We need a footswitch for our small guitar amps: one button on the floor that changes channel or turns the reverb on, so players can keep both hands on the guitar. Press once and it changes, press again and it changes back. It goes to the amp's remote socket through the player's own mono lead with 6.35 mm plugs, and a plug reaches about 31 mm into whatever it's pushed into. The amp just wants tip and sleeve joined, and held joined. Some models pull in a 12 V, 720 ohm relay, others read a 5 V logic line through 10 k, and the polarity varies. Allow for 24 V and 100 mA.

On a dark stage the player has to see whether it's on. The amp socket has no power to spare for that, and I don't want a second lead. Whatever runs the indication should last 80 hours switched on, mustn't drain with the lead out, and must never stop the switching if it goes flat. Players should be able to replace it with an ordinary screwdriver. Keep the whole thing within 90 x 70 mm on the floor, 50 mm tall and 250 g, because it lives in the back of the amp. It has to take a 400 N stamp on the button without a lasting dent, survive 8,000 presses and not skate around. Indoor use only, no waterproofing.

We'll make about 2,000 a year at a mid-range price. We can call on the usual trade: moulders, die casters, machinists, sheet-metal shops, platers and painters, electronics assemblers and the component catalogues.

---

**What the amp and the foot ask for**

The amp needs a contact that stays closed after the foot has gone, at either polarity. A latching mechanical switch does this without power, so a flat battery cannot stop it.

The foot sets the main load: 400 N straight down on the button. It must reach the floor without passing through contacts, solder or circuit board. The plug sets the main length, since 31 mm behind the socket's mouth must stay empty.

**Keeping the lamp out of the amp's line**

The cheapest lamp is an LED in series with the contact. It fails here. A red LED drops about 1.8 V, so the 5 V logic line would never be pulled properly low, and with the polarity reversed the LED blocks altogether.

I therefore use a two-pole switch. The first pole joins tip to sleeve with nothing in line or across it. The second lights the lamp from a cell of its own.

A 9 V block is 17.5 mm thick. Under the board, where there is 7.5 mm, it would raise the product from 43.4 to 53.4 mm, over the limit. Beside the switch, at 48.5 mm long, it would not drop with the cover through the 45.6 mm opening that the base leaves. A CR2032 coin cell is 3.2 mm thick and leaves 4.3 mm for a flat retainer. Neither is in the model yet, nor is the resistor, so the fit must still be drawn. With 680 ohms in series the lamp takes (3 - 1.8) / 680 = 1.8 mA, and 220 mAh / 1.8 mA is about 120 hours. I reckon on 100, as the cell sags.

The lead acts as the lamp's master switch. The socket has three poles, and the lamp's return runs through its ring contact. A mono plug's long sleeve bridges ring to sleeve and completes the circuit. With the plug out, the cell rests.

**Carrying a stamp to the floor**

The button's cap travels 3 mm and lands on the end of the switch's metal bushing. The load then goes through the outer nut into the top of the box.

One layout is a U-shaped cover on a flat bottom plate, with the top spanning between its own side walls. Taken as a simple strip in 2.3 mm sheet, that span is 70.9 mm: 400 x 70.9 / 4 = 7,090 Nmm on 44.8 mm³ at the switch hole, or 158 MPa. Aluminium 5052-H32 is only sure of about 160 MPa before it yields.

Instead the base is a second U, turned crosswise, with an inward flange along the top of its front and back walls. The cover's top rests on these flanges, and the free span falls to 45.6 mm. The same sum gives 4,560 Nmm on 47.7 mm³, or 96 MPa. Stress peaks at the hole's edge will be higher, so this needs a press test.

Each flange carries 200 N. With the load at the tip of the widened tab, 11.2 mm from the middle of the wall, the wall sees 200 x 11.2 / 26.1 = 86 MPa if its full 69.5 mm width shares the bending. With less than about 43 mm sharing, it could yield, so the press test must cover this too. The 20 mm wide tab sees more at its root, 4 mm from the tip: 200 x 4 / 7.5 = 107 MPa. DC01 steel yields at 140 MPa or more.

**Two folded shells**

A die-cast box would need its own die, which 2,000 a year at a mid-range price does not justify. Folded sheet needs only standard tools.

The cover is 5052 aluminium, 2.3 mm thick, 75.5 x 63 x 29 mm. The same cover in steel would add about 92 g and take the product to about 277 g. Thinning the steel to 1.5 mm saves the weight but raises 96 MPa to about 226, beyond what DC01 promises.

The base is 1.5 mm DC01 steel. It lies 0.7 mm inside the cover's side walls, which leaves room for paint and bending error, and 0.7 mm back from its front and back edges. Steel suits the two screw threads, which are used at every cell change. A plain 1.5 mm sheet gives only three turns of M3, so a collar drawn down from each flange makes the thread 2.8 mm long.

**Fitting the inside around the plug**

The socket sits in the left wall, 12.5 mm above the cover's lower edge and 19 mm from its front. There the plug stops short of the switch case. It does overlap the board in height, so the board stops 31.8 mm from the socket's mouth. The board then runs 41 mm to the right, with the cell under it, and ends 4.4 mm from the far wall. That chain sets the width of the box.

Everything electrical hangs from the cover. The base holds only feet and threads, so no wire crosses the joint and lifting the cover brings the cell out with it.

**Holding switch and lamp in line**

The board is soldered to the switch's pins, and the lamp stands on the board on a 14 mm nylon spacer, 15 mm in front of the button. Two things follow.

- **Height:** the inner nut is run down tight on the switch's bracket, so button and lamp heights don't depend on how a fitter sets it. The lens stands 0.8 mm above the cover.
- **Rotation:** if the switch turned, the cover would push the lamp over. A 1.4 mm tongue in the 12.2 mm switch hole stands in the bushing's 1.6 mm keyway. A torque of 1 Nm puts about 180 N on the tongue, or 56 MPa in shear. The remaining play swings the lamp about 0.25 mm, and its long leads take that up.

**How the shells and board are made**

- **Cover:** laser cut, so the tongue costs nothing extra, then bent twice on the brake. The inside radius is one thickness, to avoid cracks. Screw holes are drilled and countersunk in a jig, leaving a 0.95 mm land. It is then matted and anodised.
- **Base:** cut on a turret punch, which also draws and taps the collars while the sheet is flat. Flanges are bent first and walls last, all at 0.8 mm inside radius. It is powder coated with the threads plugged.
- **Board:** 1.6 mm FR4, etched, drilled and routed.

**Bought parts**

These are the latching switch with its M12 nuts, the open-frame socket with its M9 nut and flat washer, toothed lock washers, lamp and its resistor, spacer, cell and retainer, wire, two M3 x 6 countersunk screws with locking patch, and four rubber feet.

**Order of assembly**

1. Stick the feet on the base.
2. Run the inner nut down on the switch and add its lock washer. Solder on the board, which already carries the resistor and cell retainer, then fit the spacer and lamp.
3. Pass this unit up into the cover, keyway over tongue, and tighten the outer nut.
4. Put a lock washer on the socket and fit it from inside the left wall, with its flat washer and nut outside.
5. Solder three wires from board to socket and slide in the cell.
6. Lower the cover over the base and drive the two screws.
7. Test both states through a plug.

**Check against the brief**

- **Size, 90 x 70 x 50 mm:** met, at 79.6 x 63 x 43.4 mm with socket thread, feet and button.
- **Mass, 250 g:** met by estimate, at about 185 g. The two shells make up 149 g.
- **400 N stamp:** to be tested. The strip sum leaves room, with 120 MPa even at 500 N, but the edge of the switch hole and the base's walls decide it. Both need a plate calculation before release, and thicker sheet where it shows yielding. A much harder stamp may dish the top.
- **8,000 presses:** to be tested. Switches of this type are commonly rated for 10,000 or more.
- **Plug:** not yet shown, with 31.8 mm free for about 31 on nominal sizes. The tolerances must be added up, and the box widened if they pass 0.8 mm.
- **24 V, 100 mA, either polarity:** met, with a plain contact rated 30 V and 1 A. The logic line's 5 V / 10 k = 0.5 mA is not covered by that: the switch must also be specified for so small a current.
- **Lamp seen on a dark stage:** to be tested, with a low-current red LED at 1.8 mA.
- **80 hours lit:** likely, but unproven. The 220 mAh holds at about 0.2 mA, so the cell maker's curve at 1.8 mA must confirm it, or the resistor must rise.
- **No drain with the lead out, and switching with a flat cell:** met by the circuit.
- **Cell change with a screwdriver:** met, with two cross-recess screws.
- **Not skating:** to be tested on stage floors, with softer feet to follow if it slides.
- **Indoor use:** met. The seams are open, so a spilled drink can get in.
- **Mid-range price at 2,000 a year:** not costed; quotes must come first.

**Trade-offs and open points**

- The lens stands proud, so a heel on it loads the board. This stays open: a 13 mm spacer would sink it 0.2 mm below the top.
- The lamp shows the switch's state, not the amp's, and a stereo lead may leave it dark.
- Nothing pilots the cover front to back as it goes on, and the board passes the front tab with 1.1 mm to spare. A shorter tab would give the screw less support. The base still needs guides, as players refit the cover.
- The collars stand 1.5 thicknesses from the flange bends, where three is the safer rule. The first bent samples need their threads gauged, and the collars must be tapped after bending if they distort.

design.py (build123d, millimetres) builds the pieces and their assembly, and ends with product, the parts list, where each made piece names the folder of its shop programs. Its other words: bodies: what moves as one, the first standing still; joins: how the copies of a body hold; joints: a tree, each at 0 in the pose drawn; stops: copies that meet at the end of a range; cables: drawn only; order: each copy with the way it comes from, and how far; show: about six seconds of the product at work; carries: the load of its use; yearly: how many are made in a year; spec: the ratings, loads, sizes and flows of such a product.

FILE: design.py
"""Single-button latching footswitch for a guitar amplifier: two folded shells, stomp switch, lamp board and jack.

One pole of the switch is a dry contact from tip to sleeve; the other lights the lamp from a coin cell while a plug is in.
"""
from math import cos, radians, sin

from build123d import *


# Cover: an upside-down U. Heights count from its lower edge, which is level with the underside of the base.
WIDTH, DEPTH, HEIGHT = 75.5, 63, 29
COVER_T = 2.3  # 0.090 inch sheet
COVER_R = COVER_T  # inside radius of one thickness, as a tighter bend cracks
CORNER_R = 0.5
LED_HOLE, COUNTERSINK = 3.4, 6.3
SWITCH_HOLE, JACK_HOLE, SCREW_HOLE = 12.2, 9.5, 3.6  # clearance for M12, M9 and M3
KEY_W, KEY_AT, KEY_R = 1.4, 5.2, 0.2  # a tongue in the switch hole, with its tip this far from the axis, stands in the bushing's keyway
SCREW_Y, LED_Y = 24, -15
JACK_Y, JACK_Z = -12.5, 12.5
SCREWS = [(0, -SCREW_Y), (0, SCREW_Y)]

# Base: a U that lies crosswise in the cover
SEAM, SETBACK = 0.7, 0.7
BASE_W, BASE_D, BASE_H = WIDTH - 2 * (COVER_T + SEAM), DEPTH - 2 * SETBACK, HEIGHT - COVER_T
BASE_T, BASE_R = 1.5, 0.8  # sheet and inside radius
FLANGE, FLANGE_W = 8, WIDTH - 2 * (COVER_T + COVER_R)  # the cover's flat top rests on two flanges
TAB, TAB_W, TAB_R = 12, 20, 1.5  # each flange widens for its screw
COLLAR_H = 1.3  # a collar drawn down from each flange and tapped M3
FOOT_D, FOOT_TIP, FOOT_H, FOOT_X, FOOT_Y = 10, 8.4, 3, 25, 22.5

# Cover screws: ISO 7046 M3 x 6
SCREW_D, SCREW_PITCH, SCREW_L, THREAD_LEAD = 3, 0.5, 6, 0.3
HEAD_D, HEAD_RIM = 5.5, 0.1
HEAD_H = HEAD_RIM + (HEAD_D - SCREW_D) / 2
CROSS_L, CROSS_W, CROSS_DEPTH, SCREW_ANGLE = 3.3, 0.8, 1.7, -45
HEAD_SUNK = (COUNTERSINK - HEAD_D) / 2 - HEAD_RIM

# Stomp switch: thread M12 x 0.75
SWITCH_D, SWITCH_PITCH, BUSHING_CHAMFER = 12, 0.75, 0.9
KEYWAY_W, KEYWAY_DEPTH = 1.6, 1
BUTTON_D, BUTTON_H, BUTTON_EDGE, STEM_D, STROKE = 10, 5.5, 0.3, 6.6, 3
BUSHING_L, STEM_L, STEM_PLAY = 8, 7.8, 0.1
SWITCH_AF, SWITCH_NUT_H, SWITCH_NUT_ANGLE = 14, 2.2, -8
SWITCH_LOCK_D, LOCK_T, LOCK_PLAY, LOCK_TEETH, LOCK_NOTCH = 16, 0.6, 0.2, 12, 1  # toothed lock washer
CASE_W, CASE_L, CASE_H, BRACKET_T, SKIRT_H, CLAW_W = 13, 15, 12.5, 0.8, 3, 6
PIN_W, PIN_T, PIN_L, POLE_PITCH, PIN_PITCH = 1.2, 0.5, 3.2, 5.2, 4.8  # two poles of three pins
PINS = [(pole * POLE_PITCH / 2, row * PIN_PITCH) for pole in (-1, 1) for row in (-1, 0, 1)]
BRACKET_Z = BASE_H - LOCK_T - SWITCH_NUT_H  # the inner nut is run down tight on the bracket, which fixes the height of button and lamp
BUTTON_Z = BRACKET_Z + BUSHING_L + STROKE
CASE_Z = BRACKET_Z - BRACKET_T - CASE_H

# Jack: thread M9 x 0.75, bore for the 6.35 mm plug of IEC 60603-11
JACK_D, JACK_PITCH, JACK_L, JACK_BORE, JACK_MOUTH = 9, 0.75, 7, 6.4, 7.2
JACK_AF, JACK_NUT_H, JACK_NUT_ANGLE = 12, 2.2, 35
WASHER_D, WASHER_BORE, WASHER_T = 15, 9.2, 0.6
JACK_LOCK_D = 13  # a toothed washer inside the wall keeps the plug from working the jack loose
SHOULDER_D, SHOULDER_T, BARREL_D = 13, 1.5, 8
STACK_D, WAFER_T, CONTACT_D, CONTACT_BORE, STRIP_T = 15, 1.2, 12, 10, 0.5  # three wafers with the ring and tip contacts between them
RING_Z, TIP_Z, SLEEVE_Z = (-SHOULDER_T - n * (WAFER_T + STRIP_T) for n in (1, 2, 3))
LUG_W, LUG_L, LUG_EYE, RING_LUG_ANGLE, TIP_LUG_ANGLE, SLEEVE_LUG_ANGLE = 3, 8, 1.4, 30, 75, 120
SPRING_W, SPRING_ROOT, SPRING_RAMP, RING_SPRING_ANGLE, TIP_SPRING_ANGLE = 4, 4, 2, 180, 270
TIP_NOSE = (24, 1.6)  # from the mouth and from the axis: it presses into the groove behind the plug's tip
RING_NOSE = (18, 2.6)  # it presses on the mono plug's sleeve, which so closes the lamp's circuit

# Lamp: 3 mm LED on a spacer
LED_D, LED_H = 3, 5.2
LED_RIM_D, LED_RIM_H, LEAD, LEAD_PITCH = 3.8, 1, 0.5, 2.54
SPACER_D, SPACER_BORE, SPACER_L = 4.5, 3.2, 14
LED_Z = CASE_Z + SPACER_L
LEADS = [(0, -LEAD_PITCH / 2), (0, LEAD_PITCH / 2)]  # in line with the button, so that they spring sideways within the key's play

# Board on the switch's pins, its origin under the button
BOARD_LEFT, BOARD_RIGHT, BOARD_FRONT, BOARD_BACK, BOARD_T, BOARD_R = -10, 31, -17.7, 9, 1.6, 2
PIN_HOLE, LEAD_HOLE, WIRE_HOLE, WIRE_D = 1.6, 0.9, 0.85, 1.4
SLEEVE_PAD, TIP_PAD, RING_PAD = ((-8.5, row * PIN_PITCH) for row in (-1, 0, 1))
CELL_AT, VOLTS = (18, -3), 3  # a CR2032 in a retainer under the board; it slides out to the back once the cover is off

UP = (Align.CENTER, Align.CENTER, Align.MIN)
DOWN = (Align.CENTER, Align.CENTER, Align.MAX)


def make_cover():
    with BuildPart() as cover:
        with BuildSketch(Plane.XZ) as section:
            Rectangle(WIDTH, HEIGHT, align=(Align.CENTER, Align.MIN))
            fillet(section.vertices().group_by(Axis.Y)[-1], COVER_R + COVER_T)
            Rectangle(WIDTH - 2 * COVER_T, BASE_H, align=(Align.CENTER, Align.MIN), mode=Mode.SUBTRACT)
            fillet(section.vertices().filter_by_position(Axis.Y, BASE_H, BASE_H), COVER_R)
        extrude(amount=DEPTH / 2, both=True)
        fillet(cover.edges().filter_by(Axis.X).group_by(Axis.Z)[0], CORNER_R)
        with BuildSketch(Plane.XY.offset(HEIGHT)) as switch_hole:
            Circle(SWITCH_HOLE / 2)
            with Locations((0, -KEY_AT)):
                Rectangle(KEY_W, KEYWAY_DEPTH, align=(Align.CENTER, Align.MAX), mode=Mode.SUBTRACT)
            fillet(switch_hole.vertices().filter_by_position(Axis.X, -KEY_W, KEY_W), KEY_R)
        extrude(amount=-COVER_T, mode=Mode.SUBTRACT)
        with Locations((0, 0, HEIGHT)):
            with Locations((0, LED_Y)):
                Hole(LED_HOLE / 2)
            with Locations(*SCREWS):
                CounterSinkHole(SCREW_HOLE / 2, COUNTERSINK / 2, counter_sink_angle=90)
        with BuildSketch(Plane.YZ.offset(-WIDTH / 2)), Locations((JACK_Y, JACK_Z)):
            Circle(JACK_HOLE / 2)
        extrude(amount=COVER_T, mode=Mode.SUBTRACT)
    return cover.part


def make_base():
    outer = BASE_R + BASE_T
    with BuildPart() as base:
        with BuildSketch(Plane.YZ), Locations((0, BASE_H / 2)):
            RectangleRounded(BASE_D, BASE_H, outer)
            RectangleRounded(BASE_D - 2 * BASE_T, BASE_H - 2 * BASE_T, BASE_R, mode=Mode.SUBTRACT)
        extrude(amount=BASE_W / 2, both=True)
        # The opening between the flanges
        with BuildSketch(Plane.XY.offset(BASE_H)) as opening:
            Rectangle(BASE_W, BASE_D - 2 * outer)
            with GridLocations(0, BASE_D, 1, 2):
                Rectangle(FLANGE_W, 2 * FLANGE, mode=Mode.SUBTRACT)
                Rectangle(TAB_W, 2 * TAB, mode=Mode.SUBTRACT)
            fillet([v for v in opening.vertices() if abs(v.Y) < BASE_D / 2 - FLANGE + 0.1], TAB_R)
        extrude(amount=-BASE_T, mode=Mode.SUBTRACT)
        # Through each upper bend the edge draws in, clear of the cover's inside radius
        for angle in range(0, 91, 15):
            edge = (BASE_W + (FLANGE_W - BASE_W) * angle / 90) / 2
            along = (0, -sin(radians(angle)), cos(radians(angle)))
            with BuildSketch(Plane((edge, BASE_D / 2 - outer, BASE_H - outer), (1, 0, 0), along)), Locations((0, BASE_R / 2)):
                Rectangle(outer, outer, align=Align.MIN)
        corner = loft(mode=Mode.PRIVATE)
        for cut in (corner, corner.mirror(Plane.YZ)):
            add([cut, cut.mirror(Plane.XZ)], mode=Mode.SUBTRACT)
        with Locations((0, 0, BASE_H)), Locations(*SCREWS):
            Cylinder((SCREW_D + BASE_T) / 2, BASE_T + COLLAR_H, align=DOWN)
            Hole(SCREW_D / 2, BASE_T + COLLAR_H)
    return base.part


def make_board():
    with BuildPart() as board:
        with BuildSketch():
            with Locations((BOARD_LEFT, BOARD_FRONT)):
                RectangleRounded(BOARD_RIGHT - BOARD_LEFT, BOARD_BACK - BOARD_FRONT, BOARD_R, align=Align.MIN)
            with Locations(*PINS):
                Circle(PIN_HOLE / 2, mode=Mode.SUBTRACT)
            with Locations((0, LED_Y)), Locations(*LEADS):
                Circle(LEAD_HOLE / 2, mode=Mode.SUBTRACT)
            with Locations(SLEEVE_PAD, TIP_PAD, RING_PAD):
                Circle(WIRE_HOLE / 2, mode=Mode.SUBTRACT)
        extrude(amount=BOARD_T)
    return board.part


# Bought parts

def make_switch_bushing():
    with BuildPart() as bushing:
        Cylinder(SWITCH_D / 2, BUSHING_L, align=UP)
        chamfer(bushing.edges().sort_by(Axis.Z)[-1], BUSHING_CHAMFER)
        with Locations((0, -SWITCH_D / 2)):
            Box(KEYWAY_W, 2 * KEYWAY_DEPTH, BUSHING_L, align=UP, mode=Mode.SUBTRACT)
        # The bracket caps the case, and two claws are crimped into it
        Box(CASE_W + 2 * BRACKET_T, CASE_L + 2 * BRACKET_T, BRACKET_T + SKIRT_H, align=DOWN)
        with Locations((0, 0, -BRACKET_T - CASE_H)):
            add(make_switch_case(), mode=Mode.SUBTRACT)
        Cylinder((STEM_D + STEM_PLAY) / 2, BUSHING_L, align=UP, mode=Mode.SUBTRACT)
    return bushing.part


def make_switch_case():
    with BuildPart() as case:
        Box(CASE_W, CASE_L, CASE_H, align=UP)
        with Locations((0, 0, CASE_H - SKIRT_H)), GridLocations(CASE_W, 0, 2, 1):
            Box(2 * BRACKET_T, CLAW_W, BRACKET_T, align=UP, mode=Mode.SUBTRACT)
        with Locations(*PINS):
            Box(PIN_W, PIN_T, PIN_L, align=DOWN)
    return case.part


def make_switch_button():
    with BuildPart() as button:
        Cylinder(BUTTON_D / 2, BUTTON_H, align=UP)
        chamfer(button.edges().sort_by(Axis.Z)[-1], BUTTON_EDGE)
        Cylinder(STEM_D / 2, STEM_L, align=DOWN)
    return button.part


def make_nut(across_flats, thread, height):
    flat, bevel = across_flats / 2, height / 3
    with BuildPart() as nut:
        with BuildSketch(Plane.XZ):
            Polygon((thread / 2, 0), (flat, 0), (flat + 2 * bevel, bevel), (flat + 2 * bevel, height - bevel),
                    (flat, height), (thread / 2, height), align=None)
        revolve()
        with BuildSketch():
            RegularPolygon(flat, 6, major_radius=False)
        extrude(amount=height, mode=Mode.INTERSECT)
        chamfer(nut.edges().filter_by(GeomType.CIRCLE).group_by(SortBy.RADIUS)[0], THREAD_LEAD)
    return nut.part


def make_ring(outside, bore, height):
    with BuildPart() as ring:
        Cylinder(outside / 2, height, align=UP)
        Hole(bore / 2)
    return ring.part


def make_lock_washer(outside, thread):
    with BuildPart() as washer:
        add(make_ring(outside, thread + LOCK_PLAY, LOCK_T))
        with PolarLocations((thread + LOCK_PLAY) / 2, LOCK_TEETH):
            Box(2 * LOCK_NOTCH, LOCK_NOTCH, LOCK_T, align=UP, mode=Mode.SUBTRACT)
    return washer.part


def make_jack_contact(bore, lug_angle):
    """A stamped ring on z = 0, with its solder lug turned down past the wafers."""
    with BuildPart() as contact:
        Cylinder(CONTACT_D / 2, STRIP_T, align=UP)
        with Locations(Rot(Z=lug_angle)):
            Box(STACK_D / 2, LUG_W, STRIP_T, align=(Align.MIN, Align.CENTER, Align.MIN))
        with BuildSketch(Plane.YZ.rotated((0, 0, lug_angle)).offset(STACK_D / 2)) as lug:
            with Locations((0, STRIP_T)):
                Rectangle(LUG_W, STRIP_T + LUG_L + LUG_W / 2, align=(Align.CENTER, Align.MAX))
            fillet(lug.vertices().group_by(Axis.Y)[0], LUG_W / 3)
            with Locations((0, -LUG_L)):
                Circle(LUG_EYE / 2, mode=Mode.SUBTRACT)
        extrude(amount=STRIP_T)
        Hole(bore / 2)
    return contact.part


def make_jack_bushing():
    with BuildPart() as bushing:
        Cylinder(JACK_D / 2, JACK_L, align=UP)
        chamfer(bushing.edges().sort_by(Axis.Z)[-1], JACK_PITCH / 2)
        Cylinder(SHOULDER_D / 2, SHOULDER_T, align=DOWN)
        Cylinder(BARREL_D / 2, -SLEEVE_Z, align=DOWN)
        with Locations((0, 0, SLEEVE_Z)):
            add(make_jack_contact(JACK_BORE, SLEEVE_LUG_ANGLE))
        with Locations((0, 0, JACK_L)):
            CounterSinkHole(JACK_BORE / 2, JACK_MOUTH / 2, counter_sink_angle=90)
    return bushing.part


def make_jack_insulator():
    with BuildPart() as insulator:
        with Locations((0, 0, RING_Z), (0, 0, TIP_Z)):
            Cylinder(CONTACT_BORE / 2, STRIP_T, align=UP)
        with Locations(*[(0, 0, z + STRIP_T) for z in (RING_Z, TIP_Z, SLEEVE_Z)]):
            Cylinder(STACK_D / 2, WAFER_T, align=UP)
        Hole(BARREL_D / 2)
    return insulator.part


def make_jack_spring(level, lug_angle, spring_angle, nose_at, nose_r):
    root, nose = STACK_D / 2, JACK_L - nose_at - level
    inner = [(root, 0), (root, -SPRING_ROOT), (nose_r + SPRING_RAMP, nose + SPRING_RAMP), (nose_r, nose), (nose_r + SPRING_RAMP, nose - SPRING_RAMP)]
    outer = [(r + STRIP_T, z) for r, z in reversed(inner)]
    with BuildPart() as spring:
        add(make_jack_contact(CONTACT_BORE, lug_angle))
        with BuildSketch(Plane.XZ.rotated((0, 0, spring_angle))):
            Polygon((CONTACT_BORE / 2, STRIP_T), (CONTACT_BORE / 2, 0), *inner, *outer[:-1], (root + STRIP_T, STRIP_T), align=None)
        extrude(amount=SPRING_W / 2, both=True)
    return spring.part


def make_led():
    with BuildPart() as led:
        Cylinder(LED_D / 2, LED_H - LED_D / 2, align=UP)
        with Locations((0, 0, LED_H - LED_D / 2)):
            Sphere(LED_D / 2)
        Cylinder(LED_RIM_D / 2, LED_RIM_H, align=UP)
        with Locations(*LEADS):
            Box(LEAD, LEAD, SPACER_L + PIN_L, align=DOWN)
    return led.part


def make_screw():
    r = SCREW_D / 2
    with BuildPart() as screw:
        with BuildSketch(Plane.XZ):
            Polygon((0, 0), (0, -SCREW_L), (r - THREAD_LEAD, -SCREW_L), (r, THREAD_LEAD - SCREW_L), (r, -HEAD_H),
                    (HEAD_D / 2, -HEAD_RIM), (HEAD_D / 2, 0), align=None)
        revolve()
        with BuildSketch(Plane.XZ, Plane.YZ):
            Polygon((-CROSS_L / 2, 0), (-CROSS_W / 2, -CROSS_DEPTH), (CROSS_W / 2, -CROSS_DEPTH), (CROSS_L / 2, 0), align=None)
        extrude(amount=CROSS_W / 2, both=True, mode=Mode.SUBTRACT)
        Cone(CROSS_W / 4, CROSS_W, CROSS_DEPTH, align=DOWN, mode=Mode.SUBTRACT)
    return screw.part


def make_foot():
    with BuildPart() as foot:
        Cone(FOOT_TIP / 2, FOOT_D / 2, FOOT_H, align=DOWN)
    return foot.part


BOX = Pos(0, 0, FOOT_H)
JACK = BOX * Pos(COVER_T + LOCK_T - WIDTH / 2, JACK_Y, JACK_Z) * Rot(Y=-90)  # its shoulder on the lock washer inside the left wall, z outward

if __name__ == "__main__":
    switch_nut = make_nut(SWITCH_AF, SWITCH_D, SWITCH_NUT_H)
    screw, foot = make_screw(), make_foot()
    assembly = Compound(children=[
        BOX * make_base(),  # Base-1
        BOX * make_cover(),  # Cover-1
        *[BOX * Pos(x, y, HEIGHT - HEAD_SUNK) * Rot(Z=SCREW_ANGLE) * screw for x, y in SCREWS],  # Screw
        *[BOX * place * foot for place in GridLocations(2 * FOOT_X, 2 * FOOT_Y, 2, 2)],  # Foot
        BOX * Pos(0, 0, BRACKET_Z) * make_switch_bushing(),  # Switch bushing-1
        BOX * Pos(0, 0, CASE_Z) * make_switch_case(),  # Switch case-1
        BOX * Pos(0, 0, BUTTON_Z) * make_switch_button(),  # Switch button-1
        BOX * Pos(0, 0, BRACKET_Z) * switch_nut,  # Switch nut-1
        BOX * Pos(0, 0, HEIGHT) * Rot(Z=SWITCH_NUT_ANGLE) * switch_nut,  # Switch nut-2
        BOX * Pos(0, 0, BASE_H - LOCK_T) * make_lock_washer(SWITCH_LOCK_D, SWITCH_D),  # Switch lock washer-1
        BOX * Pos(0, 0, CASE_Z - BOARD_T) * make_board(),  # Board-1
        BOX * Pos(0, LED_Y, CASE_Z) * make_ring(SPACER_D, SPACER_BORE, SPACER_L),  # Spacer-1
        BOX * Pos(0, LED_Y, LED_Z) * make_led(),  # LED-1
        JACK * make_jack_bushing(),  # Jack bushing-1
        JACK * make_jack_insulator(),  # Jack insulator-1
        JACK * Pos(0, 0, TIP_Z) * make_jack_spring(TIP_Z, TIP_LUG_ANGLE, TIP_SPRING_ANGLE, *TIP_NOSE),  # Jack tip contact-1
        JACK * Pos(0, 0, RING_Z) * make_jack_spring(RING_Z, RING_LUG_ANGLE, RING_SPRING_ANGLE, *RING_NOSE),  # Jack ring contact-1
        JACK * make_lock_washer(JACK_LOCK_D, JACK_D),  # Jack lock washer-1
        JACK * Pos(0, 0, LOCK_T + COVER_T) * make_ring(WASHER_D, WASHER_BORE, WASHER_T),  # Jack washer-1
        JACK * Pos(0, 0, LOCK_T + COVER_T + WASHER_T) * Rot(Z=JACK_NUT_ANGLE) * make_nut(JACK_AF, JACK_D, JACK_NUT_H),  # Jack nut-1
    ])


def thread(male, d, pitch, start, end):
    return [{"male": male, "d": d, "pitch": pitch, "from": [0, 0, start], "to": [0, 0, end]}]


def wire(colour, pad, lug_angle, level):
    """Hook-up wire, 0.25 mm2, from a pad of the board to the eye of a lug on the jack."""
    eye = JACK * Rot(Z=lug_angle) * Pos(STACK_D / 2 + STRIP_T, 0, level - LUG_L)
    return {"d": WIRE_D, "finish": f"{colour} plastic",
            "through": [["box", [*pad, FOOT_H + CASE_Z], [0, 0, 1]], ["box", list(eye.position), list(-eye.x_axis.direction)]]}


SWITCH = "latching stomp switch DPDT, M12 x 0.75, PCB pins, 30 V 1 A, with return spring"
SOCKET = "open-frame three-pole jack socket 6.35 mm, M9 x 0.75"
TOP = FOOT_H + BUTTON_Z + BUTTON_H

product = {
    "name": "Amplifier footswitch",
    "yearly": 2000,
    "pieces": {
        "Cover": {"folder": "cover", "material": "aluminium 5052-H32", "finish": "blasted aluminium"},  # under a clear anodised skin
        "Base": {"folder": "base", "material": "steel DC01", "finish": "#8b9092 paint"},  # a grey powder coat
        "Board": {"folder": "board", "material": "FR4", "finish": "green plastic"},  # a green solder mask
        "Foot": {"bought": f"FOOT {FOOT_D}x{FOOT_H}"},
        "Screw": {"bought": "countersunk screw M3 x 6, cross recess, ISO 7046, with locking patch", "material": "steel", "finish": "blackened steel",
                  "threads": thread(True, SCREW_D, SCREW_PITCH, -HEAD_H, -SCREW_L)},
        # The switch's steel bracket is drawn as one with its brass bushing, and its metal pins as one with its case
        "Switch bushing": {"bought": SWITCH, "material": "brass", "finish": "nickel", "threads": thread(True, SWITCH_D, SWITCH_PITCH, 0, BUSHING_L)},
        "Switch case": {"bought": SWITCH, "material": "bakelite", "finish": "black plastic"},
        "Switch button": {"bought": SWITCH, "material": "brass", "finish": "nickel"},
        "Switch nut": {"bought": "panel nut M12 x 0.75, 14 across flats", "material": "brass", "finish": "nickel",
                       "threads": thread(False, SWITCH_D, SWITCH_PITCH, 0, SWITCH_NUT_H)},
        "Switch lock washer": {"bought": "internal-tooth lock washer for a 12 mm bushing", "material": "spring steel", "finish": "zinc steel"},
        "LED": {"bought": "low-current LED lamp 3 mm, red, clear lens, 1.8 V 2 mA", "material": "epoxy", "finish": "clear"},
        "Spacer": {"bought": f"nylon spacer tube {SPACER_D} x {SPACER_L}", "material": "PA6", "finish": "black plastic"},
        # The jack's sleeve lug, which is swaged on, is drawn as one with its bushing
        "Jack bushing": {"bought": SOCKET, "material": "brass", "finish": "nickel", "threads": thread(True, JACK_D, JACK_PITCH, 0, JACK_L)},
        "Jack insulator": {"bought": SOCKET, "material": "phenolic laminate", "finish": "#a8762e plastic"},
        "Jack tip contact": {"bought": SOCKET, "material": "phosphor bronze", "finish": "nickel"},
        "Jack ring contact": {"bought": SOCKET, "material": "phosphor bronze", "finish": "nickel"},
        "Jack lock washer": {"bought": "internal-tooth lock washer for a 9 mm bushing", "material": "spring steel", "finish": "zinc steel"},
        "Jack washer": {"bought": "flat washer for a 9 mm bushing", "material": "steel", "finish": "nickel"},
        "Jack nut": {"bought": "panel nut M9 x 0.75, 12 across flats", "material": "brass", "finish": "nickel",
                     "threads": thread(False, JACK_D, JACK_PITCH, 0, JACK_NUT_H)},
    },
    "bodies": {"box": ["Base-1"], "button": ["Switch button-1"]},
    "joins": [*[[f"Foot-{n}", "Base-1", "glue"] for n in (1, 2, 3, 4)],
              ["Switch case-1", "Switch bushing-1", "crimp"], ["Board-1", "Switch case-1", "solder"], ["LED-1", "Board-1", "solder"]],

    # The switch's own spring returns the button to a stop in the bushing, and its contacts latch inside
    "joints": [{"name": "press", "type": "slide", "on": "box", "moves": "button", "at": [0, 0, TOP], "axis": [0, 0, -1], "range": [0, STROKE]}],
    "stops": [{"joint": "press", "at": STROKE, "between": ["Switch button-1", "Switch bushing-1"]}],
    "cables": [wire("red", TIP_PAD, TIP_LUG_ANGLE, TIP_Z), wire("black", SLEEVE_PAD, SLEEVE_LUG_ANGLE, SLEEVE_Z),
               wire("white", RING_PAD, RING_LUG_ANGLE, RING_Z)],
    "order": [
        {"put": ["Base-1"]},
        {"put": ["Foot-1", "Foot-2", "Foot-3", "Foot-4"], "from": [0, 0, -1], "travel": 10},
        {"group": "switch", "steps": [
            {"put": ["Switch bushing-1", "Switch case-1", "Switch button-1"]},
            {"put": ["Switch nut-1"], "from": [0, 0, 1], "travel": 20},
            {"put": ["Switch lock washer-1"], "from": [0, 0, 1], "travel": 20},
            {"put": ["Board-1"], "from": [0, 0, -1], "travel": 10},
            {"put": ["Spacer-1"], "from": [0, 0, 1], "travel": 35},
            {"put": ["LED-1"], "from": [0, 0, 1], "travel": 40}]},
        {"group": "jack", "steps": [
            {"put": ["Jack bushing-1", "Jack insulator-1", "Jack tip contact-1", "Jack ring contact-1"]},
            {"put": ["Jack lock washer-1"], "from": [-1, 0, 0], "travel": 10}]},
        {"group": "top", "steps": [
            {"put": ["Cover-1"]},
            {"put": ["@switch"], "from": [0, 0, -1], "travel": 45},
            {"put": ["Switch nut-2"], "from": [0, 0, 1], "travel": 15},
            {"put": ["@jack"], "path": [[8, 0, 0], [0, -30, 0]]},
            {"put": ["Jack washer-1"], "from": [-1, 0, 0], "travel": 10},
            {"put": ["Jack nut-1"], "from": [-1, 0, 0], "travel": 10}]},
        {"put": ["@top"], "from": [0, 0, 1], "travel": 35},  # the three wires are soldered in and the cell is slid in before this step
        {"put": ["Screw-1", "Screw-2"], "from": [0, 0, 1], "travel": 20},
    ],
    "show": [{"move": {"press": STROKE}, "seconds": 0.8}, {"light": True, "seconds": 0.3}, {"move": {"press": 0}, "seconds": 0.6},
             {"light": True, "seconds": 1.5},
             {"move": {"press": STROKE}, "seconds": 0.8}, {"light": False, "seconds": 0.3}, {"move": {"press": 0}, "seconds": 0.6},
             {"light": False, "seconds": 1}],
    "carries": [{"on": ["Switch bushing-1"], "newtons": 500}],  # the foot stamps on the button, whose cap then lies on the bushing
    "spec": {"volts": VOLTS, "watts": 0.006, "run_hours": 100, "size": [WIDTH + JACK_L - LOCK_T - COVER_T, DEPTH, TOP], "grams": 185},
}
